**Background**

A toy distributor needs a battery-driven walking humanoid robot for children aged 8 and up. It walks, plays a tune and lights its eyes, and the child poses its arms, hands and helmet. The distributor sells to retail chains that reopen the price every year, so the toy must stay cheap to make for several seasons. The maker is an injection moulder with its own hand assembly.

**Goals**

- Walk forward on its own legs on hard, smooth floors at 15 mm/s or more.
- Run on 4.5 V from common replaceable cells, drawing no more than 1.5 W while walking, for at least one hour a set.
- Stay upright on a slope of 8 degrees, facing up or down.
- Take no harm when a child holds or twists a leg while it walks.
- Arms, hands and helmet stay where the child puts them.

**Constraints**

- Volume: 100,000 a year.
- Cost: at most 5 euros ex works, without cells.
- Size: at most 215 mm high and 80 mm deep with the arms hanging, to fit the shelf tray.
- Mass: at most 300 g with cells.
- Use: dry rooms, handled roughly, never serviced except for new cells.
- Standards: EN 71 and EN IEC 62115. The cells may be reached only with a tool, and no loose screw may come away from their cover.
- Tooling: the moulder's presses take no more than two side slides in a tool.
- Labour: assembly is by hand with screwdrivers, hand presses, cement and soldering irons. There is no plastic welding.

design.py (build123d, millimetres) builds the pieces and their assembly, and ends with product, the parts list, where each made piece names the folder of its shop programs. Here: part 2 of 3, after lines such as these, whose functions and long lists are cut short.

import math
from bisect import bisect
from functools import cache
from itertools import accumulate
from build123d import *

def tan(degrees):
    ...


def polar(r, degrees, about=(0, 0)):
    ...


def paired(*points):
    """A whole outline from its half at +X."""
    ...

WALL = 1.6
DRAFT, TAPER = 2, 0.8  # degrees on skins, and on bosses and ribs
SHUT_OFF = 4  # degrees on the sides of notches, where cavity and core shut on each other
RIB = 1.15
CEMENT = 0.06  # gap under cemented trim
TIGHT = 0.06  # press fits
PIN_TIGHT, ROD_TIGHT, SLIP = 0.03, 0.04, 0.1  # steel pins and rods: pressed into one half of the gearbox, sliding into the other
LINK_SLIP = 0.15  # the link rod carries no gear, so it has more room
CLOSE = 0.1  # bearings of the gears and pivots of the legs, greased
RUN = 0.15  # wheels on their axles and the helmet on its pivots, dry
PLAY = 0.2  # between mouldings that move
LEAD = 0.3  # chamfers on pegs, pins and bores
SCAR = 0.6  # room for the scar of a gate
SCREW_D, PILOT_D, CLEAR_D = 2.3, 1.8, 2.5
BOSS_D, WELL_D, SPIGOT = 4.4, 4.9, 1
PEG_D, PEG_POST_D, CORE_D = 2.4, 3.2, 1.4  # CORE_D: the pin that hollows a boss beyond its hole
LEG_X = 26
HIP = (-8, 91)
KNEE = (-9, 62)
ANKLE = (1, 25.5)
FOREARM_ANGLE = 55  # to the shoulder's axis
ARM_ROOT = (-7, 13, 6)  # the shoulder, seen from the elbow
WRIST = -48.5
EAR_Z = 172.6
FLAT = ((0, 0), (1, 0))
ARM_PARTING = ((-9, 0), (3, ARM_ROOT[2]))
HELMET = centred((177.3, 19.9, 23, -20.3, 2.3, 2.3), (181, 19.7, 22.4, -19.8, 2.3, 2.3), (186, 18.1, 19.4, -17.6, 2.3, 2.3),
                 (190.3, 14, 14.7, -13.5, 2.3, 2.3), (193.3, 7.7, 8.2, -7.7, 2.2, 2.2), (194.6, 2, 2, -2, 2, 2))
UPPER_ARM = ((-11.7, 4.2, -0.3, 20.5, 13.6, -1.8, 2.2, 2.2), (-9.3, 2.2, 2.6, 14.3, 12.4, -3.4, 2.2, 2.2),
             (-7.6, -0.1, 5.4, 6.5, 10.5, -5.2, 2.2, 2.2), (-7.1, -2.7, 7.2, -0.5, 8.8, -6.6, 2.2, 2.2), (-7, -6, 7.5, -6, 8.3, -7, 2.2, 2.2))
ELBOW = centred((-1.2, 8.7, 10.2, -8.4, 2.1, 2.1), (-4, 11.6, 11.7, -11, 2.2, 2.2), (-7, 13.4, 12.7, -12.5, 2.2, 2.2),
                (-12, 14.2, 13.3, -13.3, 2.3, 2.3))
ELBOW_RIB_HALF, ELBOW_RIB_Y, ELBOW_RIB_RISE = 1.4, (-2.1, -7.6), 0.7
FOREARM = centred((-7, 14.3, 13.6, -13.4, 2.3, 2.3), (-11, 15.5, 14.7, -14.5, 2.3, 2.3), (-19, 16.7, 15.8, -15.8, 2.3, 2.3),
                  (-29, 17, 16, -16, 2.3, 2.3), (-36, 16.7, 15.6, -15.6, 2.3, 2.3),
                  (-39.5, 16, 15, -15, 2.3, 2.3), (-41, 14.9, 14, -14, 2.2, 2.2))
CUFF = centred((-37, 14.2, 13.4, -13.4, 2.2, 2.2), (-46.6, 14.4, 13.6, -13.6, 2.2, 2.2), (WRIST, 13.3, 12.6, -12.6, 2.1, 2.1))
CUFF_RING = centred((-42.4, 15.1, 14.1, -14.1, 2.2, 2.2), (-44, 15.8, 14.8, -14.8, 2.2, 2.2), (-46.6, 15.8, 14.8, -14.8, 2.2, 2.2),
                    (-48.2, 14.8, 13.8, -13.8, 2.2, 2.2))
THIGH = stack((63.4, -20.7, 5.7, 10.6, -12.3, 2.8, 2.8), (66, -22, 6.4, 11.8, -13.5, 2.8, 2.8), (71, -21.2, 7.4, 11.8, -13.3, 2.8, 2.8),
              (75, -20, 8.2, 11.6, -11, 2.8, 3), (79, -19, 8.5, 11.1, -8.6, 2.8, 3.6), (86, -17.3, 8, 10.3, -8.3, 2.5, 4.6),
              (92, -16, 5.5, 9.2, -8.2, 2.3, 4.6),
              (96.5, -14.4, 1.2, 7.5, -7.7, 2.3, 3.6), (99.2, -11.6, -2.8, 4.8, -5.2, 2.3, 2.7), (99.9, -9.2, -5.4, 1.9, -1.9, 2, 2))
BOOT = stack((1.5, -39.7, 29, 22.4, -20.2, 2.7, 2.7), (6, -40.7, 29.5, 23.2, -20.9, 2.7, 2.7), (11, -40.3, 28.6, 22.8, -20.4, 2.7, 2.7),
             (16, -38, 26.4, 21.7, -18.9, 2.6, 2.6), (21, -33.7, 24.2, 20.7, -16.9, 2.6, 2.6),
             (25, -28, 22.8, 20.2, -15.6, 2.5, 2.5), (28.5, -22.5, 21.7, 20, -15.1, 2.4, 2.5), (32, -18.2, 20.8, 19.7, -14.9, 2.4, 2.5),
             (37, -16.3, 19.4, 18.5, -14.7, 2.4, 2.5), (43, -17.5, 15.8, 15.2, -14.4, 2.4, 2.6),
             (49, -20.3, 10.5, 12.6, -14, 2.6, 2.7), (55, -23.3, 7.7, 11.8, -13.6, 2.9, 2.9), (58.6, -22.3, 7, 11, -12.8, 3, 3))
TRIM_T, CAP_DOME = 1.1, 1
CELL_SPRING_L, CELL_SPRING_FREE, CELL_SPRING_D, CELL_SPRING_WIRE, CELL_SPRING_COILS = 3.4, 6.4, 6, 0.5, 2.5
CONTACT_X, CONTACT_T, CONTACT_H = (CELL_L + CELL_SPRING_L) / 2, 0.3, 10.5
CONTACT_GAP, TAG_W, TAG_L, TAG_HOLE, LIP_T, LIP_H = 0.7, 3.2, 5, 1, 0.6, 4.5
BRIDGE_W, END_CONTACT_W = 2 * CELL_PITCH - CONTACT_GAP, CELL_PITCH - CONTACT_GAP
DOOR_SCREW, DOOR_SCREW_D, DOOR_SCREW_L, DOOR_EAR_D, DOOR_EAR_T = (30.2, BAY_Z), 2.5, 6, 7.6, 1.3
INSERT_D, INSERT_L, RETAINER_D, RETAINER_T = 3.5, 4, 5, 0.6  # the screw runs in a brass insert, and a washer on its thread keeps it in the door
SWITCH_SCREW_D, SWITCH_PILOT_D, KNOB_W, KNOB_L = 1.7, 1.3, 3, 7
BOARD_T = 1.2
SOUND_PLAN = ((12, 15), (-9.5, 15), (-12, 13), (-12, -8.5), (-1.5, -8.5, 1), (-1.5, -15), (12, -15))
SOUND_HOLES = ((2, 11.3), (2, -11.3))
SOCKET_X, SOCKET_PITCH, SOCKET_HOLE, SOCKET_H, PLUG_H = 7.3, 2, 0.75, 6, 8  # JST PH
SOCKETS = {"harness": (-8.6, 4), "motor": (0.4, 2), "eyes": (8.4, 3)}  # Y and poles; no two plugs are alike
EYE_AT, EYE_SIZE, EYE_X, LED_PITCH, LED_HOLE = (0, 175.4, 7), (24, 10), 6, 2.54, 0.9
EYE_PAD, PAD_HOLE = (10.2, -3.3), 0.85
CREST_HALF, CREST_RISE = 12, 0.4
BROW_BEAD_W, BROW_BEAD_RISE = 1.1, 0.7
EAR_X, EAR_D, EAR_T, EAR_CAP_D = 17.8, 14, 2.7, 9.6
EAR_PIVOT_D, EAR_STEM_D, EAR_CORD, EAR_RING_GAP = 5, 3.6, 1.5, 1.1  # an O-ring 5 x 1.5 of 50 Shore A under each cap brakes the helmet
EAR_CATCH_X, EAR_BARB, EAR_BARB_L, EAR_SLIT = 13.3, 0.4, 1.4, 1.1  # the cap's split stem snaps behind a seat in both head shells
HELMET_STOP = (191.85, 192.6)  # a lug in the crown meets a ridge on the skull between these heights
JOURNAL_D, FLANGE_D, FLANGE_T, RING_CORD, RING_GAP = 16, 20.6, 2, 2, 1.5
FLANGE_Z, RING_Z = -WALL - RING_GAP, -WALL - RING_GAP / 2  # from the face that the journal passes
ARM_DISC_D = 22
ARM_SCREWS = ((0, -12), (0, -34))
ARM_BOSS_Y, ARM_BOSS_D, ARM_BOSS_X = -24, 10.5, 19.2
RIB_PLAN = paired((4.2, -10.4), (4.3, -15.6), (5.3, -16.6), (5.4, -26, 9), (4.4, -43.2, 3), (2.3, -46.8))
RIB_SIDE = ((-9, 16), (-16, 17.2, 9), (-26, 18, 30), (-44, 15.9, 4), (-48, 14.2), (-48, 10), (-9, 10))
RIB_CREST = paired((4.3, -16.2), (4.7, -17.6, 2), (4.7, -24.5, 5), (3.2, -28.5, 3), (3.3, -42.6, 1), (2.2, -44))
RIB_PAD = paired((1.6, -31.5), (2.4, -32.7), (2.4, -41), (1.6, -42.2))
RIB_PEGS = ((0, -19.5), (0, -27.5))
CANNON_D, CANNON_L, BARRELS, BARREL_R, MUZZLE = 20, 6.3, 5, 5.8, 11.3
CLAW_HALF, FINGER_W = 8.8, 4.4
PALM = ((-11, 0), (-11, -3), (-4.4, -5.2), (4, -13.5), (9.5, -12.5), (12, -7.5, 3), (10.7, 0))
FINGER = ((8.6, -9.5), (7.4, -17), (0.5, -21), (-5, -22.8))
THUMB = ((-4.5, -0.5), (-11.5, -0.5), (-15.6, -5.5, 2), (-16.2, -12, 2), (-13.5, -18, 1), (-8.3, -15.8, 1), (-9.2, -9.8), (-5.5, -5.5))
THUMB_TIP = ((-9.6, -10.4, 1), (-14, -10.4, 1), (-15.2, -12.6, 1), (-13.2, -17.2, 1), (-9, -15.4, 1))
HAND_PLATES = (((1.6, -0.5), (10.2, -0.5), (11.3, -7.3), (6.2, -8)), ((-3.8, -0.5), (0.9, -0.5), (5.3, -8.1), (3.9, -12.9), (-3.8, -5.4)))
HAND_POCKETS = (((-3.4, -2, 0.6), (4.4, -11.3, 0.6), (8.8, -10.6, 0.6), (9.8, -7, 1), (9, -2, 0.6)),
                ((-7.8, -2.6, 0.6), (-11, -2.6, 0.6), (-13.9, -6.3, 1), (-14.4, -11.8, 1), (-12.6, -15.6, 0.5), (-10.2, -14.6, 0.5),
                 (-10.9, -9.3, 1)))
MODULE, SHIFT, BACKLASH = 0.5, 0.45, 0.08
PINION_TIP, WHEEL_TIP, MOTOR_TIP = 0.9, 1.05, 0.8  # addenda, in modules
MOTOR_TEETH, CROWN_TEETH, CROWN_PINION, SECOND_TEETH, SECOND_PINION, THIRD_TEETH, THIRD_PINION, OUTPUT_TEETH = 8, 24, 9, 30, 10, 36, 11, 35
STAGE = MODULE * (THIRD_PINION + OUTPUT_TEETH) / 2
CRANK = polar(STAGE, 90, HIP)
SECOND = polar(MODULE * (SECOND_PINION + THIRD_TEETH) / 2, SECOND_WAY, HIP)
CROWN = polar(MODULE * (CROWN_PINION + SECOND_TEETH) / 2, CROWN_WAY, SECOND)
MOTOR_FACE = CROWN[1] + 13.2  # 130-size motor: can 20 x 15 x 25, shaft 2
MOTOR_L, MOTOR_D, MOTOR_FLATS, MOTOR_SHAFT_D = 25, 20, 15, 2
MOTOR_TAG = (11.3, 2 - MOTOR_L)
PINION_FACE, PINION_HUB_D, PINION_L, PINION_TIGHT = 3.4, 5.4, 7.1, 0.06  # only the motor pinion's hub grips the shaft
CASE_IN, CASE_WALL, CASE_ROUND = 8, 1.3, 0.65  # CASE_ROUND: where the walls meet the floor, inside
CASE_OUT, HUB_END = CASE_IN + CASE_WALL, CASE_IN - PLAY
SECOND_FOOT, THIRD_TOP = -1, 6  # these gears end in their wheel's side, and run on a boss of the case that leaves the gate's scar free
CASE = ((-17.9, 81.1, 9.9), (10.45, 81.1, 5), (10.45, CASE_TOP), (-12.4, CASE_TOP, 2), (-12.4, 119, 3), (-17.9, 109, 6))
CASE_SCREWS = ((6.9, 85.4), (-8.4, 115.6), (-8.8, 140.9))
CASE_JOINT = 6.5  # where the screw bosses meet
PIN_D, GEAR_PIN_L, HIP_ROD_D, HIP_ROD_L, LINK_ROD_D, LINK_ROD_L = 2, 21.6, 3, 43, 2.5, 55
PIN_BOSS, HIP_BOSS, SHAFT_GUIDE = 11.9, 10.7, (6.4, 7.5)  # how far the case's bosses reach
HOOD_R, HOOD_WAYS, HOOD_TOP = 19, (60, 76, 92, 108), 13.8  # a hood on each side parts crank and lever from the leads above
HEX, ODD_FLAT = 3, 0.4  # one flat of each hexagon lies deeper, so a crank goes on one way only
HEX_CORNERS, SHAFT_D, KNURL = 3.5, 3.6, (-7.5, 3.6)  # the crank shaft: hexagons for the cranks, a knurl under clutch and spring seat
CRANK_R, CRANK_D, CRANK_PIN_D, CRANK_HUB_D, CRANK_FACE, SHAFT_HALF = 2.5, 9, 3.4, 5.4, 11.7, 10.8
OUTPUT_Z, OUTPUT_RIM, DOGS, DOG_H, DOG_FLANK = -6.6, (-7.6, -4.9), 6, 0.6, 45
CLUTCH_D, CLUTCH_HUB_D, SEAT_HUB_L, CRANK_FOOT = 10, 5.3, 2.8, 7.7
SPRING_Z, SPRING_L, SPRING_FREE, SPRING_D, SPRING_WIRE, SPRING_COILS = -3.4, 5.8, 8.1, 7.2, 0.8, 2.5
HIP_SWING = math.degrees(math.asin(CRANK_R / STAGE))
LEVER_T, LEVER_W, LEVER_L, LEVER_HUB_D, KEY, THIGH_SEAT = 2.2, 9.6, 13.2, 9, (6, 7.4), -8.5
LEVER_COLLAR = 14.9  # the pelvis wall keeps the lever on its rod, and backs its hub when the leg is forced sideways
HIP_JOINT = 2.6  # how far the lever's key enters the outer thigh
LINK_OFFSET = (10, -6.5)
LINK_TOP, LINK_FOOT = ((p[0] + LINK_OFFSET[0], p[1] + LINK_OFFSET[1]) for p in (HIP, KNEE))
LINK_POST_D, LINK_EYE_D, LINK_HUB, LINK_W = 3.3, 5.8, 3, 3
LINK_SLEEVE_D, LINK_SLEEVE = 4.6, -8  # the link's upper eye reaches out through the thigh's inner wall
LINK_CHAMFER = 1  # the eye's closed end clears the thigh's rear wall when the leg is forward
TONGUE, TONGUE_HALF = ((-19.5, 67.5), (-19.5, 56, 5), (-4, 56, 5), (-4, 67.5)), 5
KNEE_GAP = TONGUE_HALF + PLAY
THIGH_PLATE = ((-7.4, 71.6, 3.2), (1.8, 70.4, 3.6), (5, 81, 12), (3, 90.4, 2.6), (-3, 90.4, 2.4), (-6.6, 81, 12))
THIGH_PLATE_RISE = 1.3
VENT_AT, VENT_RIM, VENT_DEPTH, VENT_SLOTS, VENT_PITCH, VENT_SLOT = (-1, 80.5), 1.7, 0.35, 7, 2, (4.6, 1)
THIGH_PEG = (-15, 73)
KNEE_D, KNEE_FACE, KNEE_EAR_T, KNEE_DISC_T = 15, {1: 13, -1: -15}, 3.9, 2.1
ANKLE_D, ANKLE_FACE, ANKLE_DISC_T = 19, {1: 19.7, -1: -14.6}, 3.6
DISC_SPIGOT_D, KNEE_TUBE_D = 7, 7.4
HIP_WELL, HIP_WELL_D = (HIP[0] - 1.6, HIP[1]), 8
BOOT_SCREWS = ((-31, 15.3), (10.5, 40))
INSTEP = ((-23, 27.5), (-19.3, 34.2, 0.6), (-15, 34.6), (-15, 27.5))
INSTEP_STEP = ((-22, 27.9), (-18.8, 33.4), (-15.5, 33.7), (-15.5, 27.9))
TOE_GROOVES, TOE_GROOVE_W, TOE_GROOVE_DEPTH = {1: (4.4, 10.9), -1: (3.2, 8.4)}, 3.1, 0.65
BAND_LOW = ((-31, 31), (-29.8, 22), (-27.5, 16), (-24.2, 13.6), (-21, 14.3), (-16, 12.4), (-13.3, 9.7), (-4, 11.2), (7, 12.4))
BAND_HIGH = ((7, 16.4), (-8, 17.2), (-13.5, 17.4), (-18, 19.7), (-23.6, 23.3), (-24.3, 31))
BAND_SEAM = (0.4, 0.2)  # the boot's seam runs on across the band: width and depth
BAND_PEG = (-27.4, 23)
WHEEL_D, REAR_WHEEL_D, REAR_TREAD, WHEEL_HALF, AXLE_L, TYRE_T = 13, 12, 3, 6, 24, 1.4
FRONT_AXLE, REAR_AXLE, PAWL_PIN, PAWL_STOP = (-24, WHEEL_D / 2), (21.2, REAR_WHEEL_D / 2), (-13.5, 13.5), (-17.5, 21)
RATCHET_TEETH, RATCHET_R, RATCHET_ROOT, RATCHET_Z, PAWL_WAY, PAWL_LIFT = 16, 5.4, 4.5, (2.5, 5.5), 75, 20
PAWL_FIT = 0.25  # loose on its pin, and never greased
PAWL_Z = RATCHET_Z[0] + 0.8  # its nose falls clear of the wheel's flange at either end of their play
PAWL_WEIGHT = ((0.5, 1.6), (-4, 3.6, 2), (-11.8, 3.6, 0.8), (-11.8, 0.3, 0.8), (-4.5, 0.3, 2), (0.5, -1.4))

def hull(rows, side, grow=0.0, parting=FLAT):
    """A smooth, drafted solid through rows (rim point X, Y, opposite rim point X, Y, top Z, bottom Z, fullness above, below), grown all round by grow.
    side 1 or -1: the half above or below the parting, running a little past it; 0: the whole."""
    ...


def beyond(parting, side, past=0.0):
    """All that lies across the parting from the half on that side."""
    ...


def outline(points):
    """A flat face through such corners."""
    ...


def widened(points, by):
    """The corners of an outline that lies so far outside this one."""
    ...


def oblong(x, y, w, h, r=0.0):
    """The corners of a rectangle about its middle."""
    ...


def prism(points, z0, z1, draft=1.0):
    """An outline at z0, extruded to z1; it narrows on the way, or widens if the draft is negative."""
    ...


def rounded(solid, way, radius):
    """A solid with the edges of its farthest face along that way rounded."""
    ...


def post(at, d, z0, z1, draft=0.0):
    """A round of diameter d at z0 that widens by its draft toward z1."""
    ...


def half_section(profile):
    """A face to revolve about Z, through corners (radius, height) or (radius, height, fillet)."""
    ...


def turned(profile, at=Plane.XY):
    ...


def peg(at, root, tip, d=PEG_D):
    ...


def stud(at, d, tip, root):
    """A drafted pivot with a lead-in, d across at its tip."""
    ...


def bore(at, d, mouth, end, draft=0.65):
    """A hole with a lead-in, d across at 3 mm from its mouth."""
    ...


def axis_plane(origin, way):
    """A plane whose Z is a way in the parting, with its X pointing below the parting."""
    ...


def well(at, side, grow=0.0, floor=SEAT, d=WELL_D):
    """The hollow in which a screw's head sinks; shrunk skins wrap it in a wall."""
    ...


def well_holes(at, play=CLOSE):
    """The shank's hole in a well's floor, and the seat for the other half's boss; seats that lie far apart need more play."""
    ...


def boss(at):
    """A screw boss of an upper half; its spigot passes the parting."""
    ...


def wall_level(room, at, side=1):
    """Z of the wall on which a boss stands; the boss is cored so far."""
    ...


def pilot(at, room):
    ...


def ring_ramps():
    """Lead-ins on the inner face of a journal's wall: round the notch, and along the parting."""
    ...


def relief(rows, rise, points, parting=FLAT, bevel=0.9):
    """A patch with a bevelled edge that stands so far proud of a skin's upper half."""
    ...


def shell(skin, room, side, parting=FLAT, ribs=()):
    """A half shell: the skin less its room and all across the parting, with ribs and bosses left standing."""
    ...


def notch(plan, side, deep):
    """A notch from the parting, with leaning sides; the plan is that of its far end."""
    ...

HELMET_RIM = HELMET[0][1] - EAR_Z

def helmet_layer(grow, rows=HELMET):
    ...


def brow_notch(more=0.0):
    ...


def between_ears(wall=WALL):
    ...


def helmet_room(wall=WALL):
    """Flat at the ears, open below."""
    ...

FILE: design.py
def make_helmet():
    with BuildPart() as ears:
        for s in (1, -1):
            inside = Plane.YZ.offset(s * (EAR_X - 0.5))
            with BuildSketch(inside):
                Circle(EAR_D / 2)
            extrude(amount=s * (EAR_T + 0.5))
            with BuildSketch(inside):
                Polygon((-9, HELMET_RIM + 0.5), (-6.4, -2), (6.7, -1), (8, HELMET_RIM + 0.5), align=None)
            extrude(amount=s * 1.8)
        add(between_ears(), mode=Mode.SUBTRACT)
    with BuildPart() as helmet:
        add(helmet_layer(0))
        add(helmet_layer(CREST_RISE) & prism(oblong(0, 0, 2 * CREST_HALF + 1, 70), HELMET_RIM, 30, 2))
        add(helmet_layer(BROW_BEAD_RISE) & brow_notch(BROW_BEAD_W) & Solid.make_box(60, 60, 30, Plane((-30, -30, HELMET_RIM + 0.3))))
        add([helmet_room(), brow_notch()], mode=Mode.SUBTRACT)
        add([ears.part, prism(oblong(0, 0.8, 4, 1.5), HELMET_STOP[0] - EAR_Z, HELMET[-1][1] - EAR_Z - 1, -1)])
        Cylinder((EAR_PIVOT_D + RUN) / 2, 50, rotation=(0, 90, 0), mode=Mode.SUBTRACT)
        add([Plane.YZ * post((0, 0), EAR_PIVOT_D + 2.6 * EAR_CORD, s * (EAR_X + EAR_T + RUN - EAR_RING_GAP), s * 25) for s in (1, -1)],
            mode=Mode.SUBTRACT)
    return helmet.part


def ear_slit(more=0.0):
    return prism(oblong(0, 0, EAR_SLIT + 2 * more, EAR_PIVOT_D + 0.6), EAR_T - 0.05 + more, -8, -0.6)


def make_ear_cap():
    """The helmet's pivot; Z = 0 lies on the head. Its barbs, one behind each head shell, carry the ring's push."""
    r, stem, rim, under = EAR_PIVOT_D / 2, EAR_STEM_D / 2, EAR_CAP_D / 2, EAR_T + RUN + 0.05
    catch = EAR_CATCH_X - EAR_X + 0.03
    tip = catch - EAR_BARB_L
    with BuildPart() as cap:
        revolve(half_section(((0, catch - 0.2), (stem, catch - 0.2), (stem, 0), (r - LEAD, 0), (r, LEAD), (r, under), (rim, under),
                              (rim - 0.1, under + 1.1, 0.5), (0, under + 1.2))))
        with Locations((EAR_BARB, 0), (-EAR_BARB, 0)):
            add(turned(((0, tip), (stem - EAR_BARB - 0.1, tip), (stem, catch - 0.35), (stem, catch), (0, catch))))
        add(ear_slit(), mode=Mode.SUBTRACT)
    return cap.part


# Arms, drawn for the left side
ROOT = axis_plane(ARM_ROOT, polar(1, FOREARM_ANGLE - 90))
HAND = axis_plane((0, WRIST, 0), (0, -1))


def journal(outer):
    """Profile of a hollow journal with its flange, joined to what lies outside the wall."""
    r, f, bore = JOURNAL_D / 2, FLANGE_D / 2, JOURNAL_D / 2 - WALL
    foot = FLANGE_Z - FLANGE_T
    return ((bore, foot - 0.1), (f - LEAD, foot), (f, foot + LEAD), (f, FLANGE_Z - 0.05), (r, FLANGE_Z + 0.05), (r, 0.05), *outer)


@cache
def arm_form(side, grow=0.0):
    with BuildPart() as form:
        add([hull(rows, side, grow, ARM_PARTING) for rows in (FOREARM, UPPER_ARM)])
        add([hull(ELBOW, side, grow, ARM_PARTING), hull(CUFF, side, grow)])
        if side < 0:
            add([well(at, side, grow) for at in ARM_SCREWS], mode=Mode.SUBTRACT)
    return form.part


def wrist_hole(more=0.0):
    return HAND * post((0, 0), JOURNAL_D + PLAY + 2 * more, -3, 1 + more)


def boss_dishes(more=0.0):
    """The hollows in the round bosses on both sides of a forearm."""
    r, floor = ARM_BOSS_D / 2 - 1.6 + more, ARM_BOSS_X - 0.7 - more
    return [axis_plane((0, ARM_BOSS_Y, 0), (s, 0)) * turned(((0, floor - 0.1), (0.6, floor - 0.1), (r, floor), (r, ARM_BOSS_X + 1.5),
                                                             (0, ARM_BOSS_X + 1.5))) for s in (1, -1)]


def arm_half(side, hand):
    """The front (1) or back (-1) shell of an arm that holds the "claw" or the "cannon"."""
    disc = ARM_DISC_D / 2
    with BuildPart() as skin:
        add(arm_form(side))
        add(ROOT * turned(journal(((disc, 0.2), (disc - 0.1, 1.3), (disc - 2, 2), (0, 2.6), (0, 0.7), (JOURNAL_D / 2 - WALL - 0.1, 0.5)))))
        for s in (1, -1):
            r = ARM_BOSS_D / 2
            add(axis_plane((0, ARM_BOSS_Y, 0), (s, 0)) * turned(((0, 15), (r + 0.2, 15), (r, ARM_BOSS_X - 0.15, 0.7), (0, ARM_BOSS_X + 0.1))))
        add(boss_dishes(), mode=Mode.SUBTRACT)
        proud, (top, foot) = hull(ELBOW, side, ELBOW_RIB_RISE, ARM_PARTING), ELBOW_RIB_Y
        add(proud & beyond(ARM_PARTING, side, ELBOW_RIB_HALF) & prism(paired((20, top), (20, foot)), -side * 4, side * 16, 1))  # a rib on each side
        if side > 0:
            add(proud & prism(paired((ELBOW_RIB_HALF, top), (ELBOW_RIB_HALF, foot)), 5, 16, 2))
        if hand == "claw":
            add(hull(CUFF_RING, side))
    with BuildPart() as half:
        add(shell(skin.part, arm_form(side, -WALL), side, ARM_PARTING, [boss(at) for at in ARM_SCREWS] if side > 0 else ()))
        holes = [pilot(at, arm_form(1, -WALL)) for at in ARM_SCREWS] if side > 0 else [hole for at in ARM_SCREWS for hole in well_holes(at)]
        if side > 0 and hand == "cannon":
            holes += [post(at, PEG_D + 0.1, 12, 20) for at in RIB_PEGS]
        add([wrist_hole(), *holes], mode=Mode.SUBTRACT)
        add([HAND * ramp for ramp in ring_ramps()], mode=Mode.SUBTRACT)
    return half.part


def make_left_arm_front():
    return arm_half(1, "claw")


def make_left_arm_back():
    return arm_half(-1, "claw")


def make_right_arm_front():
    return mirror(arm_half(1, "cannon"), Plane.YZ)


def make_right_arm_back():
    return mirror(arm_half(-1, "cannon"), Plane.YZ)


def rib_bed(grow):
    return [hull(FOREARM, 1, grow, ARM_PARTING), hull(CUFF, 1, grow)]


def make_forearm_rib():
    with BuildPart() as rib:
        for plan, foot, rise in ((RIB_PLAN, 12, 0), (RIB_CREST, 15, 1.1), (RIB_PAD, 16.5, 1.7)):
            add(prism(plan, foot, 20.5, 4) & Plane.YZ * prism([(y, z + rise, *r) for y, z, *r in RIB_SIDE], -8, 8, 0))
        add(rib_bed(CEMENT), mode=Mode.SUBTRACT)
        add([peg(at, 17, 13.6) for at in RIB_PEGS])
    return rib.part


def make_cannon():
    r, floor = CANNON_D / 2, CANNON_L - 1.2
    with BuildPart() as cannon:
        revolve(half_section(journal(((r, 0.15), (r - 0.2, CANNON_L, 0.4), (r - 1.6, CANNON_L), (r - 1.8, floor), (0, floor), (0, floor - WALL),
                                      (JOURNAL_D / 2 - WALL - 0.15, floor - WALL)))))
        with PolarLocations(BARREL_R, BARRELS, start_angle=180):
            add(turned(((0, floor - 0.5), (2.05, floor - 0.5), (1.95, 8.2), (1.6, 8.5), (1.5, MUZZLE, 0.6), (0.6, MUZZLE), (0.55, MUZZLE - 1),
                        (0, MUZZLE - 1))))
    return cannon.part


def finger_side(out):
    """Corners along one side of a finger."""
    ways = [Vector(a[1] - b[1], b[0] - a[0]).normalized() for a, b in zip(FINGER, FINGER[1:])]
    return [tuple(Vector(p) + (u + v) * (out / (1 + u.dot(v))))[:2] for p, u, v in zip(FINGER, [ways[0], *ways], [*ways, ways[-1]])]


def make_claw():
    """Palm, thumb and four fingers, cored from behind; Y = 0 is the wrist."""
    top = -0.15
    palm, thumb = ([(x, y + top, *r) for x, y, *r in points] for points in (PALM, THUMB))
    with BuildPart() as claw:
        add(axis_plane((0, 0, 0), (0, -1)) * turned(journal(((JOURNAL_D / 2, 1), (0, 1), (0, 0.1), (JOURNAL_D / 2 - WALL - 0.1, 0.1)))))
        for s in (1, -1):
            add(prism(palm, 0, s * CLAW_HALF, 1))
        for s in (1, -1):
            for k, (thick, shorter) in enumerate(((2.2, 0), (1.85, 1.2))):
                outer, inner = finger_side(thick), finger_side(-thick)
                tip = [tuple(Vector(b) + (Vector(a) - Vector(b)).normalized() * (shorter - 1.5))[:2] for a, b in (outer[-2:], inner[-2:])]
                add(prism([outer[0], (*outer[1], 3), (*outer[2], 3), (*tip[0], 1.2), (*tip[1], 1.2), inner[2], inner[1], inner[0]], 0,
                          s * FINGER_W * (k + 1) - s * 0.2 * k, 1))
            add([post(at, d, 0, s * (CLAW_HALF + rise), -1) for at, d, rise in zip(FINGER, (6.8, 3.9, 3.3), (0.8, 0.3, 0.2))])  # knuckles
        add([prism(thumb, 0, CLAW_HALF + 1, 1), prism(thumb, 0, -1, 1)])
        add(prism(THUMB_TIP, CLAW_HALF, CLAW_HALF + 1.7, 10))
        add([prism(plate, CLAW_HALF - 1, CLAW_HALF + 0.45, 3) for plate in HAND_PLATES])
        add([prism(pocket, CLAW_HALF - WALL, -CLAW_HALF - 2, -1) for pocket in HAND_POCKETS], mode=Mode.SUBTRACT)
        with Locations(*((0, 0, k * FINGER_W) for k in (-1, 0, 1))):  # grooves part the fingers
            add(prism([*finger_side(1.3)[1:], *finger_side(4)[:0:-1]], -0.5, 0.5, 0), mode=Mode.SUBTRACT)
    return claw.part


# Legs, drawn for the left side: 1 is the outer half, -1 the inner
def key_outline(more=0.0):
    """The lever's four-flat key."""
    return oblong(0, 0, KEY[0] + more, KEY[1] + more, 1.4)


@cache
def thigh_form(side, grow=0.0):
    ear = abs(KNEE_FACE[side]) - KNEE_EAR_T - 0.4
    with BuildPart() as form:
        add(hull(THIGH, side, grow))
        add(post(KNEE, KNEE_TUBE_D + 0.6 - 2 * grow, side * (TONGUE_HALF - 0.5 + grow), side * 20, 1), mode=Mode.SUBTRACT)
        add(prism(widened(TONGUE, grow), -side, side * (TONGUE_HALF + grow), 1))
        add(post(KNEE, KNEE_D + 1 - 2 * grow, side * (ear + grow), side * 20, 2), mode=Mode.SUBTRACT)
        if side > 0:
            add(well(HIP_WELL, side, grow, HIP_JOINT + WALL, HIP_WELL_D), mode=Mode.SUBTRACT)
    return form.part


def link_slot(side, more=0.0):
    return prism(oblong(LINK_FOOT[0] - 0.2, 64.2, LINK_W + 3.9 + 2 * more, 3 + more), -side, side * (1.8 + more), 1)


def thigh_pins(side, more=0.0):
    """The knee's hole and the key's, which ends blind in the outer half."""
    key = Pos(*HIP) * prism(key_outline(0.06 + 2 * more), HIP_JOINT, -12 if side < 0 else -1, -TAPER)
    return [post(KNEE, BOSS_D + CLOSE + 2 * more, -KNEE_GAP, KNEE_GAP + 1, TAPER), key]


def thigh_half(side):
    with BuildPart() as skin:
        add(thigh_form(side))
        if side > 0:
            add(relief(THIGH, THIGH_PLATE_RISE, THIGH_PLATE))
            add(prism(widened(THIGH_PLATE, -VENT_RIM), 5, 16, -2) - hull(THIGH, 1, THIGH_PLATE_RISE - VENT_DEPTH), mode=Mode.SUBTRACT)
            slots = [prism(oblong(VENT_AT[0], VENT_AT[1] + (k - VENT_SLOTS // 2) * VENT_PITCH, *VENT_SLOT), 5, 16, 0) for k in range(VENT_SLOTS)]
            add(Compound(slots) - hull(THIGH, 1, THIGH_PLATE_RISE - 2.5 * VENT_DEPTH), mode=Mode.SUBTRACT)
        else:
            add(post(HIP, LEVER_HUB_D + 2, THIGH_SEAT, -5, 2))
    ribs = [post(KNEE, KNEE_TUBE_D, 0, side * 20, 1), post(THIGH_PEG, PEG_POST_D if side > 0 else BOSS_D, 0, side * 20, TAPER),
            post(HIP, LEVER_HUB_D + 2.2, 0, side * 20, 1), *([post(HIP_WELL, HIP_WELL_D + 3, 0, 20, 1)] if side > 0 else [])]
    with BuildPart() as half:
        add(shell(skin.part, thigh_form(side, -WALL), side, FLAT, ribs))
        add([link_slot(side), *thigh_pins(side)], mode=Mode.SUBTRACT)
        if side > 0:
            add(peg(THIGH_PEG, 1, -2.5))
            add(post(HIP, CLEAR_D, 0, 5), mode=Mode.SUBTRACT)
        else:
            add(post(THIGH_PEG, PEG_D + 0.06, 1, wall_level(thigh_form(side, -WALL), THIGH_PEG, side)), mode=Mode.SUBTRACT)
            add(Pos(*HIP) * prism(key_outline(0.2), THIGH_SEAT + 0.5, THIGH_SEAT - 0.2, -35), mode=Mode.SUBTRACT)  # lead-in for the key
            way = math.degrees(math.atan2(*LINK_OFFSET[::-1]))
            with BuildSketch(Plane.XY.offset(-3)):  # the link's sleeve swings in this slot, which holds it in line with its rod
                with BuildLine(mode=Mode.PRIVATE) as arc:
                    CenterArc(HIP, math.hypot(*LINK_OFFSET), way - HIP_SWING - 1, 2 * HIP_SWING + 2)
                SlotArc(arc.line.edge(), LINK_SLEEVE_D + 0.5)
            extrude(amount=-8, mode=Mode.SUBTRACT)
    return half.part


def make_left_thigh_outer():
    return thigh_half(1)


def make_left_thigh_inner():
    return thigh_half(-1)


def make_right_thigh_outer():
    return mirror(thigh_half(1), Plane.XY)


def make_right_thigh_inner():
    return mirror(thigh_half(-1), Plane.XY)

@cache
def boot_form(side, grow=0.0):
    face = ANKLE_FACE[side]
    with BuildPart() as form:
        add(rounded(hull(BOOT, side, grow), (0, -1, 0), -grow - WALL / 2))  # the sole meets the wall in a round inside
        add(post(ANKLE, ANKLE_D - 0.8 + 2 * grow, face + side * (grow + 1), face - side * 9, 1))
        add(post(ANKLE, ANKLE_D + 0.4 - 2 * grow, face + side * grow, side * 30, 2), mode=Mode.SUBTRACT)
        if side < 0:
            add([well(at, side, grow) for at in BOOT_SCREWS], mode=Mode.SUBTRACT)
    return form.part


def boot_openings(side, more=0.0):
    """Notches at the parting: tongue and link, both wheels, the band's peg."""
    wheels = ((FRONT_AXLE[0], WHEEL_D - 0.5, WHEEL_HALF + 0.4), (REAR_AXLE[0], REAR_WHEEL_D - 0.6, REAR_TREAD + 0.6))
    return [notch(oblong(-7.9, 58, 24.7 + 2 * more, 3.1 + more), side, KNEE_GAP + 0.2 + more),
            *(notch(oblong(x, 2.5, long + 2 * more, 3 + more), side, half + more) for x, long, half in wheels),
            notch(oblong(BAND_PEG[0], 25, PEG_D + 0.1 + 2 * more, 8 + more), side, PEG_D / 2 + 0.1 + more)]


def knee_recess(side, more=0.0):
    """Clears the way to the inner face of the knee's ear."""
    return post(KNEE, KNEE_D - 0.35 + 2 * more, KNEE_FACE[side] - side * (KNEE_EAR_T - 5 * more), -side, SHUT_OFF)


def boot_half(side):
    face, hub = KNEE_FACE[side], side * (WHEEL_HALF + PLAY)
    ear = face - side * KNEE_EAR_T
    pins = (FRONT_AXLE, REAR_AXLE, PAWL_PIN)
    link_boss = post(LINK_FOOT, LINK_EYE_D - 0.2, side * (LINK_HUB + PLAY), side * 30, TAPER)
    room = boot_form(side, -WALL)
    with BuildPart() as skin:
        add(boot_form(side))
        add([prism(INSTEP, -side, side * 5.2, 4), prism(INSTEP_STEP, -side, side * 6.8, DRAFT)])
        grooves = [Plane.YZ * prism(oblong(15, side * z, 8, TOE_GROOVE_W, 0.5), -45, -25, 0) for z in TOE_GROOVES[side]]
        add(Compound(grooves) - hull(BOOT, side, -TOE_GROOVE_DEPTH), mode=Mode.SUBTRACT)
    ribs = [*(post(at, BOSS_D, hub, side * 30, TAPER) for at in pins),
            *(prism(oblong(x, 3.5, RIB, 3), hub + side * 0.5, side * 30, -TAPER) for x, _ in pins[:2]),
            post(PAWL_STOP, 2.4, side * 2, side * 30, TAPER), link_boss, *([boss(at) for at in BOOT_SCREWS] if side > 0 else [])]
    with BuildPart() as half:
        add(shell(skin.part, room, side, FLAT, ribs))
        add([*boot_openings(side)[1:], knee_recess(side)], mode=Mode.SUBTRACT)
        add(boot_openings(side)[0] - link_boss, mode=Mode.SUBTRACT)
        add([post(KNEE, KNEE_D - 0.6, face, ear, 1), post(KNEE, KNEE_TUBE_D, side * KNEE_GAP, ear + side * 0.5, TAPER)])
        holes = [*(bore(at, PIN_D + RUN, hub, side * (AXLE_L / 2 + 0.3)) for at in pins), post(ANKLE, DISC_SPIGOT_D + 0.06, side * 10, side * 25),
                 post(KNEE, DISC_SPIGOT_D + 0.06, face - side * 1.2, side * 20),
                 *(post(at, CORE_D, wall_level(room, at, side), hub, 0.5) for at in pins if abs(wall_level(room, at, side)) > AXLE_L / 2 + 1)]
        if side > 0:  # the knee's screw boss is the pivot
            add([stud(KNEE, BOSS_D, -KNEE_GAP, KNEE_GAP + 1), stud(LINK_FOOT, LINK_POST_D, -LINK_HUB - 2, LINK_HUB + 1)])
            holes += [*(pilot(at, room) for at in BOOT_SCREWS), bore(KNEE, PILOT_D, -KNEE_GAP, KNEE_GAP), post(KNEE, 4.4, KNEE_GAP + WALL, 20, 1),
                      post(LINK_FOOT, CORE_D - 0.2, wall_level(room, LINK_FOOT), -LINK_HUB - 3, 0.5)]
        else:
            holes += [*(hole for at in BOOT_SCREWS for hole in well_holes(at, PLAY)), post(KNEE, WELL_D, -KNEE_GAP - WALL, -30, TAPER),
                      post(KNEE, CLEAR_D, 0, -9), bore(LINK_FOOT, LINK_POST_D + 0.04, -LINK_HUB - PLAY, wall_level(room, LINK_FOOT, side), TAPER)]
        add(holes, mode=Mode.SUBTRACT)
    return half.part


def make_left_boot_outer():
    return boot_half(1)


def make_left_boot_inner():
    return boot_half(-1)


def make_right_boot_outer():
    return mirror(boot_half(1), Plane.XY)


def make_right_boot_inner():
    return mirror(boot_half(-1), Plane.XY)


def make_left_instep_band():
    pin = axis_plane((BAND_PEG[0], BAND_PEG[1], 0), (0, 1)) * peg((0, 0), 8, 0)
    with BuildPart() as band:
        add(hull(BOOT, 0, CEMENT + TRIM_T) & prism((*BAND_LOW, *BAND_HIGH), -30, 30, 0))
        add([hull(BOOT, 0, CEMENT) - pin, post(ANKLE, ANKLE_D + 1.2, -30, 30)], mode=Mode.SUBTRACT)
        seam = prism(oblong(-27, 28, 12, 12), -BAND_SEAM[0] / 2, BAND_SEAM[0] / 2, 0)
        add(seam - hull(BOOT, 0, CEMENT + TRIM_T - BAND_SEAM[1]), mode=Mode.SUBTRACT)
    return band.part


def make_right_instep_band():
    return mirror(make_left_instep_band(), Plane.XY)


def make_knee_disc():
    r, t, spigot, hole = KNEE_D / 2, KNEE_DISC_T, DISC_SPIGOT_D / 2, WELL_D / 2
    with BuildPart() as disc:
        revolve(half_section(((hole, -1.1), (spigot - 0.2, -1.1), (spigot, -0.9), (spigot, 0), (r, 0), (r - 0.1, t, 1), (4.6, t), (4.2, t - 0.5),
                              (hole + 0.05, t - 0.5))))
    return disc.part


def make_ankle_disc():
    r, t, spigot = ANKLE_D / 2, ANKLE_DISC_T, DISC_SPIGOT_D / 2
    back = ((0, t - 2), (spigot - 1.2, t - 2), (spigot - 1.1, -1.8), (spigot - LEAD, -1.8), (spigot, LEAD - 1.8), (spigot, 0), (spigot + 0.1, t - 2),
            (r - 1.9, t - 2), (r - 1.8, 0), (r, 0))
    with BuildPart() as disc:
        revolve(half_section((*back, (r - 0.1, t - 0.9, 0.6), (r - 2, t, 1), (5.2, t), (4.6, t - 0.7), (2.8, t - 0.7), (2.4, t - 0.3), (0, t - 0.3))))
    return disc.part


# Inside the legs
def make_hip_lever():
    """Turns on the hip rod; the crank pin runs in its slot, and its key carries the thigh."""
    low, seat = CRANK_FACE + PLAY, LEG_X + THIGH_SEAT
    with BuildPart() as lever:
        with BuildSketch(Plane.XY.offset(low)):
            with Locations((0, LEVER_L / 2)):
                SlotCenterToCenter(LEVER_L, LEVER_W, rotation=90)
            with Locations((0, STAGE)):
                SlotCenterToCenter(2 * CRANK_R + 0.6, CRANK_PIN_D + PLAY, rotation=90, mode=Mode.SUBTRACT)
        extrude(amount=LEVER_T)
        chamfer(lever.faces().sort_by(Axis.Z)[-1].outer_wire().edges(), 0.9)  # clears the waist
        add([post((0, 0), LEVER_HUB_D + 2.2, low, LEVER_COLLAR, -1), post((0, 0), LEVER_HUB_D, low, seat, -TAPER),
             post((0, 0), HIP_ROD_D + 3, low + 1, HIP_BOSS + PLAY, -1)])
        add(prism(key_outline(), LEG_X + HIP_JOINT - 0.1, seat - 0.5, -TAPER))
        chamfer(lever.faces().sort_by(Axis.Z)[-1].edges(), 0.4)
        add([bore((0, 0), HIP_ROD_D + CLOSE, HIP_BOSS + PLAY, HIP_ROD_L / 2 + 0.3, 0),
             bore((0, 0), PILOT_D, LEG_X + HIP_JOINT - 0.1, HIP_ROD_L / 2)], mode=Mode.SUBTRACT)
    return lever.part


def link_foot(more=0.0):
    """The link's lower hole follows the draft of the boot's post."""
    middle = LINK_POST_D + 2 * (LINK_HUB + 2) * tan(TAPER)
    return bore((0, 0), middle + CLOSE + 2 * more, LINK_HUB, -LINK_HUB - 0.05, TAPER)


def make_parallel_link():
    """Keeps the sole level and the body upright; its sleeve stands in view in the thigh's inner face, and takes the link rod by a funnel."""
    length, floor = math.dist(HIP, KNEE), LINK_ROD_L / 2 - LEG_X + PLAY
    with BuildPart() as link:
        with BuildSketch(), Locations((length / 2, 0)):
            Rectangle(length, LINK_W)
        extrude(amount=1.3, both=True)
        for s, eye in ((1, floor + 1.2), (-1, LINK_SLEEVE)):
            add([post((0, 0), LINK_EYE_D, 0, s * LINK_HUB, -1), post((length, 0), LINK_SLEEVE_D, 0, eye, -0.6)])
        chamfer(link.faces().filter_by(Plane.XY).sort_by_distance((length, 0, LINK_HUB))[0].edges(), LINK_CHAMFER)
        add([link_foot(), bore((length, 0), LINK_ROD_D + CLOSE, LINK_SLEEVE, floor, 0)], mode=Mode.SUBTRACT)
    return link.part


def make_ratchet_wheel():
    seat, pitch = WHEEL_D / 2 - TYRE_T, 360 / RATCHET_TEETH
    with BuildPart() as wheel:
        revolve(half_section(((0, -WHEEL_HALF), (1.9, -WHEEL_HALF), (2.1, 1), (seat - 1.3, 1), (seat - 1.2, -5.5), (seat - 0.3, -5.5), (seat, -5.2),
                              (seat, 1.4), (5.9, 1.4), (5.9, RATCHET_Z[0]), (2, RATCHET_Z[0]), (1.9, WHEEL_HALF), (0, WHEEL_HALF))))
        with BuildSketch(Plane.XY.offset(RATCHET_Z[0])):
            Polygon(*(polar(r, k * pitch + a) for k in range(RATCHET_TEETH) for r, a in ((RATCHET_ROOT, 0), (RATCHET_R, 0), (RATCHET_R, 3))),
                    align=None)
        extrude(amount=RATCHET_Z[1] - RATCHET_Z[0])
        Hole((PIN_D + RUN) / 2)
    return wheel.part


def make_tyre():
    seat = 0.97 * (WHEEL_D / 2 - TYRE_T)  # stretched on
    with BuildPart() as tyre:
        revolve(half_section(((seat, -5.4), (WHEEL_D / 2, -5.4, 0.5), (WHEEL_D / 2, 1.4, 0.5), (seat, 1.4))))
    return tyre.part


def make_rear_wheel():
    """Stands as far back as the heel allows, so that the robot stays up on a slope of 10 degrees."""
    r = REAR_WHEEL_D / 2
    with BuildPart() as wheel:
        half = ((1.9, WHEEL_HALF), (2.1, 0.7), (r - 1.5, 0.7), (r - 1.3, REAR_TREAD))
        tread = ((r - 2 * REAR_TREAD * tan(0.6), REAR_TREAD, 0.4), (r, -REAR_TREAD))  # drafted one way, so that no seam runs on it
        revolve(half_section(((0, WHEEL_HALF), *half, *tread, *((x, -z) for x, z in reversed(half)), (0, -WHEEL_HALF))))
        Hole((PIN_D + RUN) / 2)
    return wheel.part


def make_pawl():
    """Falls onto the ratchet by a weight that lies over the whole wheel; its pivot is loose and dry."""
    root = Vector(polar(RATCHET_ROOT + 0.12, PAWL_WAY, FRONT_AXLE)) - Vector(PAWL_PIN)
    tip = Vector(polar(RATCHET_R + 1.3, PAWL_WAY, FRONT_AXLE)) - Vector(PAWL_PIN)
    with BuildPart() as pawl:
        with BuildSketch(Plane.XY.offset(PAWL_Z)):
            Polygon((0, 1.5), (tip.X, tip.Y), (root.X, root.Y), (root.X + 2.6, root.Y + 0.45), (0, -1.5), align=None)
        extrude(amount=RATCHET_Z[1] - PAWL_Z)
        for s in (1, -1):
            add([post((0, 0), 4.4, PAWL_Z, s * WHEEL_HALF, -TAPER), prism(PAWL_WEIGHT, PAWL_Z, s * (WHEEL_HALF - 0.5), TAPER)])
        Hole((PIN_D + PAWL_FIT) / 2)
    return pawl.part


# Drive
def half_tooth(teeth, shift, r):
    """Half the angle, in radians, of an involute tooth at radius r."""
    involute, pressure = lambda a: math.tan(a) - a, math.radians(20)
    base = MODULE * teeth / 2 * math.cos(pressure)
    thick = MODULE * (math.pi / 2 + 2 * shift * math.tan(pressure)) - BACKLASH / 2
    return thick / (MODULE * teeth) + involute(pressure) - involute(math.acos(min(base / r, 1)))


def spur(teeth, shift, addendum=None):
    """A spur gear's outline, with a tooth on +X; pinions are shifted outward, wheels inward."""
    pitch = MODULE * teeth / 2
    root, tip = pitch + MODULE * (shift - 1.25), pitch + MODULE * (shift + (addendum or (PINION_TIP if shift > 0 else WHEEL_TIP)))
    start = max(root, pitch * math.cos(math.radians(20)))
    start = start if start - root > 0.05 else root
    edges = []
    for k in range(teeth):
        at = lambda r, s, k=k: polar(r, 360 * k / teeth + s * math.degrees(half_tooth(teeth, shift, r)))
        for s in (-1, 1):
            edges.append(Edge.make_three_point_arc(at(start, s), at((start + tip) / 2, s), at(tip, s)))
            if start > root:
                edges.append(Edge.make_line(at(root, s), at(start, s)))
        edges += [Edge.make_line(at(tip, -1), at(tip, 1)), Edge.make_line(at(root, 1), at(root, -1, k + 1))]
    face = Face(Wire(edges))
    return face if face.normal_at().Z > 0 else -face


def crown_tooth():
    """A face-gear tooth on +X: at each radius, the rack that rolls on the motor's pinion."""
    sections, base = [], MODULE * MOTOR_TEETH / 2 * math.cos(math.radians(20))
    for r in (5.8, 6.3, 6.9):
        rolling = r * MOTOR_TEETH / CROWN_TEETH
        half = math.pi * r / CROWN_TEETH - rolling * half_tooth(MOTOR_TEETH, SHIFT, rolling) - BACKLASH / 2
        wide = lambda z: min(half + (-z - rolling) * math.tan(math.acos(base / rolling)), math.pi * r / CROWN_TEETH - 0.12)
        sections.append(Wire.make_polygon([(r, s * wide(z), z) for s, z in ((1, -2.85), (1, -1.8), (-1, -1.8), (-1, -2.85))]))
    return Solid.make_loft(sections, ruled=True)


def make_motor_pinion():
    with BuildPart() as pinion:
        extrude(spur(MOTOR_TEETH, SHIFT, MOTOR_TIP), amount=PINION_FACE)
        add(post((0, 0), PINION_HUB_D, PINION_FACE, PINION_L, -1))
        add([bore((0, 0), MOTOR_SHAFT_D - PINION_TIGHT, PINION_L, 0, 0), post((0, 0), MOTOR_SHAFT_D + 0.03, -1, PINION_FACE + LEAD)], mode=Mode.SUBTRACT)
    return pinion.part


def make_crown_gear():
    with BuildPart() as crown:
        add([post((0, 0), 14.1, -3.8, -2.8), post((0, 0), 3.6, -3.5, PLAY / 2 - CASE_IN)])
        with PolarLocations(0, CROWN_TEETH):
            add(crown_tooth())
        extrude(Plane.XY.offset(-2.8) * spur(CROWN_PINION, SHIFT), amount=4.4)
        Hole((PIN_D + CLOSE) / 2)
    return crown.part


def make_second_gear():
    with BuildPart() as gear:
        extrude(spur(SECOND_TEETH, -SHIFT), amount=-SECOND_FOOT, both=True)
        extrude(Plane.XY.offset(1) * spur(SECOND_PINION, SHIFT), amount=5.4)
        add(post((0, 0), 3.9, 6, HUB_END, -1))
        Hole((PIN_D + CLOSE) / 2)
    return gear.part


def make_third_gear():
    """Idles on the hip rod."""
    with BuildPart() as gear:
        extrude(Plane.XY.offset(THIRD_TOP) * spur(THIRD_TEETH, -SHIFT), amount=-2)
        add(post((0, 0), 6.9, -3.2, 4.5, 0.6))
        extrude(Plane.XY.offset(-HUB_END) * spur(THIRD_PINION, SHIFT), amount=HUB_END - 3.2)
        Hole((HIP_ROD_D + CLOSE) / 2)
    return gear.part


def dog(more=0.0):
    """A clutch tooth on +X. Greased, its flanks ride out against the spring's 16 N at 0.12 N m (0.09 to 0.14); the motor stalls at 0.19."""
    foot = 1 + more
    corners = ((1, -0.1), (1, DOG_H + more), (-1, DOG_H + more), (-1, -0.1))
    section = Wire.make_polygon([(3.3 - more, s * (foot - h * tan(DOG_FLANK)), OUTPUT_Z + h) for s, h in corners])
    return Solid.extrude(Face(section), (1.5 + 3 * more, 0, 0))


def clutch_hub(more=0.0):
    return post((0, 0), CLUTCH_HUB_D + more, OUTPUT_Z - 0.5, SPRING_Z + SPRING_L - SEAT_HUB_L, -0.6)


def make_output_gear():
    """Loose on the clutch's hub; its rim reaches over the clutch's disc."""
    with BuildPart() as gear:
        extrude(Plane.XY.offset(OUTPUT_RIM[0]) * spur(OUTPUT_TEETH, -SHIFT), amount=OUTPUT_RIM[1] - OUTPUT_RIM[0])
        add(post((0, 0), SPRING_D + 0.3, OUTPUT_Z + 1, SPRING_Z, -1))
        add(post((0, 0), CLUTCH_D + 2 * SCAR, OUTPUT_Z, OUTPUT_RIM[0], 2), mode=Mode.SUBTRACT)
        with PolarLocations(0, DOGS):
            add(dog(0.03), mode=Mode.SUBTRACT)
        add(clutch_hub(CLOSE), mode=Mode.SUBTRACT)
    return gear.part


def keyed_hexagon(way=1, across=HEX):
    """The corners of a crank's seat; the odd flat faces +Y (1) or -Y (-1), as the crank's pin does."""
    corners = [polar(across / math.sqrt(3), 60 * k) for k in range(6)]
    for k, s in ((1, 1), (2, -1)):
        corners[k] = (corners[k][0] + s * ODD_FLAT * tan(30), corners[k][1] - ODD_FLAT)
    return [(way * x, way * y) for x, y in corners]


def make_clutch():
    """The spring seat stops on its hub, which sets the spring's length."""
    with BuildPart() as clutch:
        add([post((0, 0), CLUTCH_D, -CRANK_FOOT, OUTPUT_Z), clutch_hub()])
        with PolarLocations(0, DOGS):
            add(dog())
        Hole((SHAFT_D - TIGHT) / 2)
    return clutch.part


def make_spring_seat():
    with BuildPart() as seat:
        add([post((0, 0), SPRING_D + 0.3, 0, 1.2), post((0, 0), CLUTCH_HUB_D, 0.5, -SEAT_HUB_L, -1)])
        Hole((SHAFT_D - TIGHT) / 2)
    return seat.part


def make_crank():
    with BuildPart() as crank:
        add([post((0, 0), CRANK_D, CASE_OUT + PLAY, CRANK_FACE), peg((0, 0), CRANK_FACE - 1, CRANK_FOOT, CRANK_HUB_D)])
        with Locations((0, CRANK_R)):
            add(turned(((0, CRANK_FACE - 0.5), (CRANK_PIN_D / 2, CRANK_FACE - 0.5), (CRANK_PIN_D / 2, CRANK_FACE + PLAY + LEVER_T, 0.4),
                        (0, CRANK_FACE + PLAY + LEVER_T))))
        seat = keyed_hexagon(1, HEX - TIGHT)
        add([prism(seat, 0, SHAFT_HALF, 0), prism(widened(seat, -0.05), CRANK_FOOT + 0.5, CRANK_FOOT - 0.1, -30)], mode=Mode.SUBTRACT)
    return crank.part


def make_crank_shaft():
    with BuildPart() as shaft:
        add([prism(keyed_hexagon(s), 0, s * SHAFT_HALF, 0) for s in (1, -1)])  # the odd flats lie half a turn apart
        add(rod(HEX_CORNERS, 2 * SHAFT_HALF), mode=Mode.INTERSECT)
        Cylinder(SHAFT_D / 2, 2 * CRANK_FOOT)
    return shaft.part


def rod(d, length):
    with BuildPart() as wire:
        Cylinder(d / 2, length)
        chamfer(wire.edges().filter_by(GeomType.CIRCLE), LEAD)
    return wire.part


def make_hip_rod():
    return rod(HIP_ROD_D, HIP_ROD_L)


def make_link_rod():
    return rod(LINK_ROD_D, LINK_ROD_L)


def make_gear_pin():
    return rod(PIN_D, GEAR_PIN_L)


def make_axle():
    return rod(PIN_D, AXLE_L)


def coil(d, wire, length):
    with BuildPart() as spring:
        with BuildSketch():
            Circle(d / 2)
            Circle(d / 2 - wire, mode=Mode.SUBTRACT)
        extrude(amount=length)
    return spring.part


def make_clutch_spring():
    return coil(SPRING_D, SPRING_WIRE, SPRING_L)


def case_form(side, grow=0.0):
    """The outside of a gearbox half, rounded all along its floor."""
    wall = CASE_WALL + grow
    plan = [(x, y, *(r or [wall + 0.2])) for x, y, *r in widened(CASE, wall)]
    return rounded(prism(plan, 0, side * (CASE_IN + wall), TAPER), (0, 0, side), wall)


def motor_notches(more=0.0):
    """Seats for the motor's front and rear bearing bosses."""
    shaft = axis_plane((CROWN[0], MOTOR_FACE, 0), (0, 1))
    return [shaft * post((0, 0), 6.1 + 2 * more, -2, 1), shaft * post((0, 0), 10.1 + 2 * more, MOTOR_L - 1, MOTOR_L + 3)]


def crank_bearing(side, more=0.0):
    """The hole for a crank's hub, with its lead-in outside."""
    return bore(CRANK, CRANK_HUB_D + CLOSE + 2 * more, side * CASE_OUT, side * SHAFT_GUIDE[1], 0)


def case_half(side):
    """1: the left half, which takes the screw heads; -1: the right half, into which pins and rods are pressed."""
    floor, flat = side * (CASE_IN + 0.5), CROWN[0] - MOTOR_FLATS / 2
    pins = [(at, PIN_D, PIN_BOSS) for at in (CROWN, SECOND)]
    rods = [(HIP, HIP_ROD_D, HIP_BOSS), (LINK_TOP, LINK_ROD_D, PIN_BOSS)]
    bay = (CROWN[0], MOTOR_FACE + MOTOR_L / 2)
    hood = [*(polar(HOOD_R, turn, HIP) for turn in HOOD_WAYS), *(polar(HOOD_R + RIB, turn, HIP) for turn in HOOD_WAYS[::-1])]
    with BuildPart() as room:
        add(prism(CASE, 0, side * CASE_IN, TAPER))
        add([prism(oblong(CROWN[0] + 0.2, MOTOR_FACE - 0.65, MOTOR_FLATS + 1, 1.1), 0, floor, -TAPER),
             prism(oblong(flat - 0.65, MOTOR_FACE + 7.9, 1, 18.2), 0, floor, -TAPER)], mode=Mode.SUBTRACT)
        fillet(room.edges().group_by(Axis.Z)[-(side > 0)], CASE_ROUND)
    with BuildPart() as half:
        add(case_form(side))
        add(room.part, mode=Mode.SUBTRACT)
        add([*(post(at, d + 2.6, floor, side * top, -1) for at, d, top in (*pins, *rods)), prism(hood, floor, side * HOOD_TOP, 0.6)])
        if side > 0:  # the guide centres the crank shaft's end until its crank is on
            add([post(CROWN, BOSS_D, 1.8, floor, TAPER), post(HIP, HIP_ROD_D + 2.6, THIRD_TOP + PLAY, floor, 1),
                 post(CRANK, CRANK_HUB_D + 2.4, SHAFT_GUIDE[0], floor, 1), *(post(at, BOSS_D + 1.6, CASE_JOINT - 0.8, floor, 1) for at in CASE_SCREWS)])
            holes = [hole for at in CASE_SCREWS for hole in (post(at, CLEAR_D, 0, 12), post(at, BOSS_D + PLAY, 0, CASE_JOINT))]
            holes += [bore(at, d + SLIP, 1.8 if at == CROWN else CASE_IN, GEAR_PIN_L / 2 + PLAY, 0) for at, d, top in pins]
            holes += [bore(HIP, HIP_ROD_D + SLIP, THIRD_TOP + PLAY, HIP_BOSS + 0.1, 0), bore(LINK_TOP, LINK_ROD_D + LINK_SLIP, CASE_IN, PIN_BOSS + 0.1, 0)]
            holes += [bore(CRANK, SHAFT_D + 2 * PLAY, SHAFT_GUIDE[0], CASE_IN, 0)]
        else:
            add([post(SECOND, PIN_D + 2.2, SECOND_FOOT - PLAY, floor, 0.6), *(post(at, BOSS_D, CASE_JOINT, floor, TAPER) for at in CASE_SCREWS)])
            holes = [bore(at, PILOT_D, CASE_JOINT, -7) for at in CASE_SCREWS]
            holes += [bore(CROWN, PIN_D - PIN_TIGHT, -CASE_IN, -GEAR_PIN_L / 2, 0), post(SECOND, PIN_D - PIN_TIGHT, 0, -GEAR_PIN_L / 2),
                      bore(SECOND, PIN_D + CLOSE, SECOND_FOOT - PLAY, -CASE_IN)]  # drafted in the tall boss, tight below it
            holes += [bore(at, d - ROD_TIGHT, -CASE_IN, -top - 0.1, 0) for at, d, top in rods]
        holes += [crank_bearing(side), *motor_notches()]
        add(holes, mode=Mode.SUBTRACT)
        add([prism(oblong(*bay, 12.3, MOTOR_L + 0.04), side * (CASE_IN - 0.3), side * 12, 0),  # the can's round side, and its ends
             prism(oblong(*bay, 13.7, MOTOR_L + 0.04), side * (CASE_IN - CASE_ROUND), side * CASE_IN, 0)], mode=Mode.SUBTRACT)
    return half.part


def make_gearbox_left():
    return case_half(1)


def make_gearbox_right():
    return case_half(-1)


# Electrics
def contact_outline(width, tag):
    """A plate, with a solder tag at that X."""
    plate, foot = oblong(0, 0, width, CONTACT_H, 0.5), -CONTACT_H / 2
    tail = [(tag + s * TAG_W / 2, y, 0.3) for s, y in ((-1, foot), (-1, foot - TAG_L), (1, foot - TAG_L), (1, foot))] if tag else []
    return [plate[0], *tail, *plate[1:]]


def contact(width, tag=0.0):
    with BuildPart() as plate:
        extrude(outline(contact_outline(width, tag)), amount=CONTACT_T)
        if tag:
            with Locations((tag, (TAG_W - CONTACT_H) / 2 - TAG_L)):
                Hole(TAG_HOLE / 2)
    return plate.part


def make_bridge_contact():
    return contact(BRIDGE_W)


def make_end_contact():
    return contact(END_CONTACT_W, CONTACT_GAP / 2)


def make_cell_spring():
    return coil(CELL_SPRING_D, CELL_SPRING_WIRE, CELL_SPRING_L)


def make_sound_board():
    with BuildPart() as board:
        with BuildSketch():
            add(outline(SOUND_PLAN))
            with Locations(*SOUND_HOLES):
                Circle(CLEAR_D / 2, mode=Mode.SUBTRACT)
            for y, poles in SOCKETS.values():
                with Locations((SOCKET_X, y)), GridLocations(0, SOCKET_PITCH, 1, poles):
                    Circle(SOCKET_HOLE / 2, mode=Mode.SUBTRACT)
        extrude(amount=BOARD_T)
    return board.part


def make_eye_board():
    with BuildPart() as board:
        with BuildSketch():
            Rectangle(*EYE_SIZE)
            Circle(CLEAR_D / 2, mode=Mode.SUBTRACT)
            with GridLocations(2 * EYE_X, LED_PITCH, 2, 2):
                Circle(LED_HOLE / 2, mode=Mode.SUBTRACT)
            with Locations((0, EYE_PAD[1])), GridLocations(2 * EYE_PAD[0], 0, 2, 1):
                Circle(PAD_HOLE / 2, mode=Mode.SUBTRACT)
        extrude(amount=BOARD_T)
    return board.part


# Bought parts
UPWARD = (Align.CENTER, Align.CENTER, Align.MIN)


def make_screw(d=SCREW_D, length=8):
    head = 0.95 * d
    with BuildPart() as screw:
        revolve(half_section(((0, -length), (0.1 * d, -length), (d / 2, 0.8 * d - length), (d / 2, 0), (head, 0), (head, 0.48 * d),
                              (0.63 * d, 0.83 * d), (0, 0.83 * d))))
        with BuildSketch(Plane.XY.offset(0.83 * d)):
            Rectangle(d, 0.22 * d)
            Rectangle(0.22 * d, d)
        extrude(amount=-0.45 * d, mode=Mode.SUBTRACT)
    return screw.part


def make_short_screw():
    return make_screw(SCREW_D, 6)


def make_switch_screw():
    return make_screw(SWITCH_SCREW_D, 4)


def make_door_screw():
    """ISO 7045."""
    d, r = DOOR_SCREW_D, DOOR_SCREW_D / 2
    with BuildPart() as screw:
        revolve(half_section(((0, -DOOR_SCREW_L), (r - LEAD, -DOOR_SCREW_L), (r, LEAD - DOOR_SCREW_L), (r, 0), (d, 0), (d, 0.9), (1.45, 2.1), (0, 2.1))))
        with BuildSketch(Plane.XY.offset(2.1)):
            Rectangle(d, 0.22 * d)
            Rectangle(0.22 * d, d)
        extrude(amount=-0.45 * d, mode=Mode.SUBTRACT)
    return screw.part


def make_door_insert():
    with BuildPart() as insert:
        add(post((0, 0), INSERT_D, 0, -INSERT_L))
        Hole(DOOR_SCREW_D / 2)
    return insert.part


def make_retaining_washer():
    """Drawn as fitted; its bore grips the screw's thread."""
    with BuildPart() as washer:
        add(post((0, 0), RETAINER_D, 0, RETAINER_T))
        Hole(DOOR_SCREW_D / 2)
    return washer.part


def make_friction_ring(d=JOURNAL_D, cord=RING_CORD):
    with BuildPart() as ring:
        Torus((d + cord) / 2, cord / 2)
    return ring.part


def make_ear_ring():
    return make_friction_ring(EAR_PIVOT_D, EAR_CORD)


def make_socket(name="motor"):
    """JST PH, top entry; Z = 0 lies on the board."""
    poles = SOCKETS[name][1]
    row = SOCKET_PITCH * (poles - 1)
    with BuildPart() as socket:
        with Locations((0, -0.55)):
            Box(row + 3.9, 4.5, SOCKET_H, align=UPWARD)
        with Locations((0, -0.55, 1.5)):
            Box(row + 2.9, 3.5, SOCKET_H, align=UPWARD, mode=Mode.SUBTRACT)
        with Locations((0, 1.5, 1.5)):  # keyway
            Box(row - 0.9, 2, SOCKET_H, align=UPWARD, mode=Mode.SUBTRACT)
        with Locations((0, 0, -3.4)), GridLocations(SOCKET_PITCH, 0, poles, 1):
            Box(0.5, 0.5, 8.6, align=UPWARD)
    return socket.part


def make_plug(name="motor"):
    """JST PHR, as seated in its socket."""
    poles = SOCKETS[name][1]
    row = SOCKET_PITCH * (poles - 1)
    with BuildPart() as plug:
        with Locations((0, -0.55, 1.5)):
            Box(row + 2.9 + TIGHT, 3.5, PLUG_H - 1.5, align=UPWARD)
        with Locations((0, 1.2, 1.5)):
            Box(row - 1, 1, PLUG_H - 1.5, align=UPWARD)
        with Locations((0, -0.55, SOCKET_H + 0.8)):
            Box(row + 3.8, 4.5, PLUG_H - SOCKET_H - 0.8, align=UPWARD)
        with GridLocations(SOCKET_PITCH, 0, poles, 1):
            Box(0.5, 0.5, 5.4, align=UPWARD, mode=Mode.SUBTRACT)
    return plug.part


def make_harness_socket():
    return make_socket("harness")


def make_harness_plug():
    return make_plug("harness")


def make_eye_socket():
    return make_socket("eyes")


def make_eye_plug():
    return make_plug("eyes")


def make_motor():
    with BuildPart() as motor:
        with BuildSketch():
            Circle(MOTOR_D / 2)
            Rectangle(MOTOR_D, MOTOR_FLATS, mode=Mode.INTERSECT)
        extrude(amount=-MOTOR_L)
        add([post((0, 0), 6, 0, 1.6), post((0, 0), 10, -MOTOR_L, -MOTOR_L - 2)])
        with Locations((0, 0, MOTOR_TAG[1])):
            Box(2 * MOTOR_TAG[0] + 2, 0.4, 2)
        add(post((0, 0), MOTOR_SHAFT_D + 0.05, -MOTOR_L + 4, 2), mode=Mode.SUBTRACT)
    return motor.part


def make_motor_shaft():
    with BuildPart() as shaft:
        add(post((0, 0), MOTOR_SHAFT_D, -MOTOR_L + 4.1, 9.5))
    return shaft.part
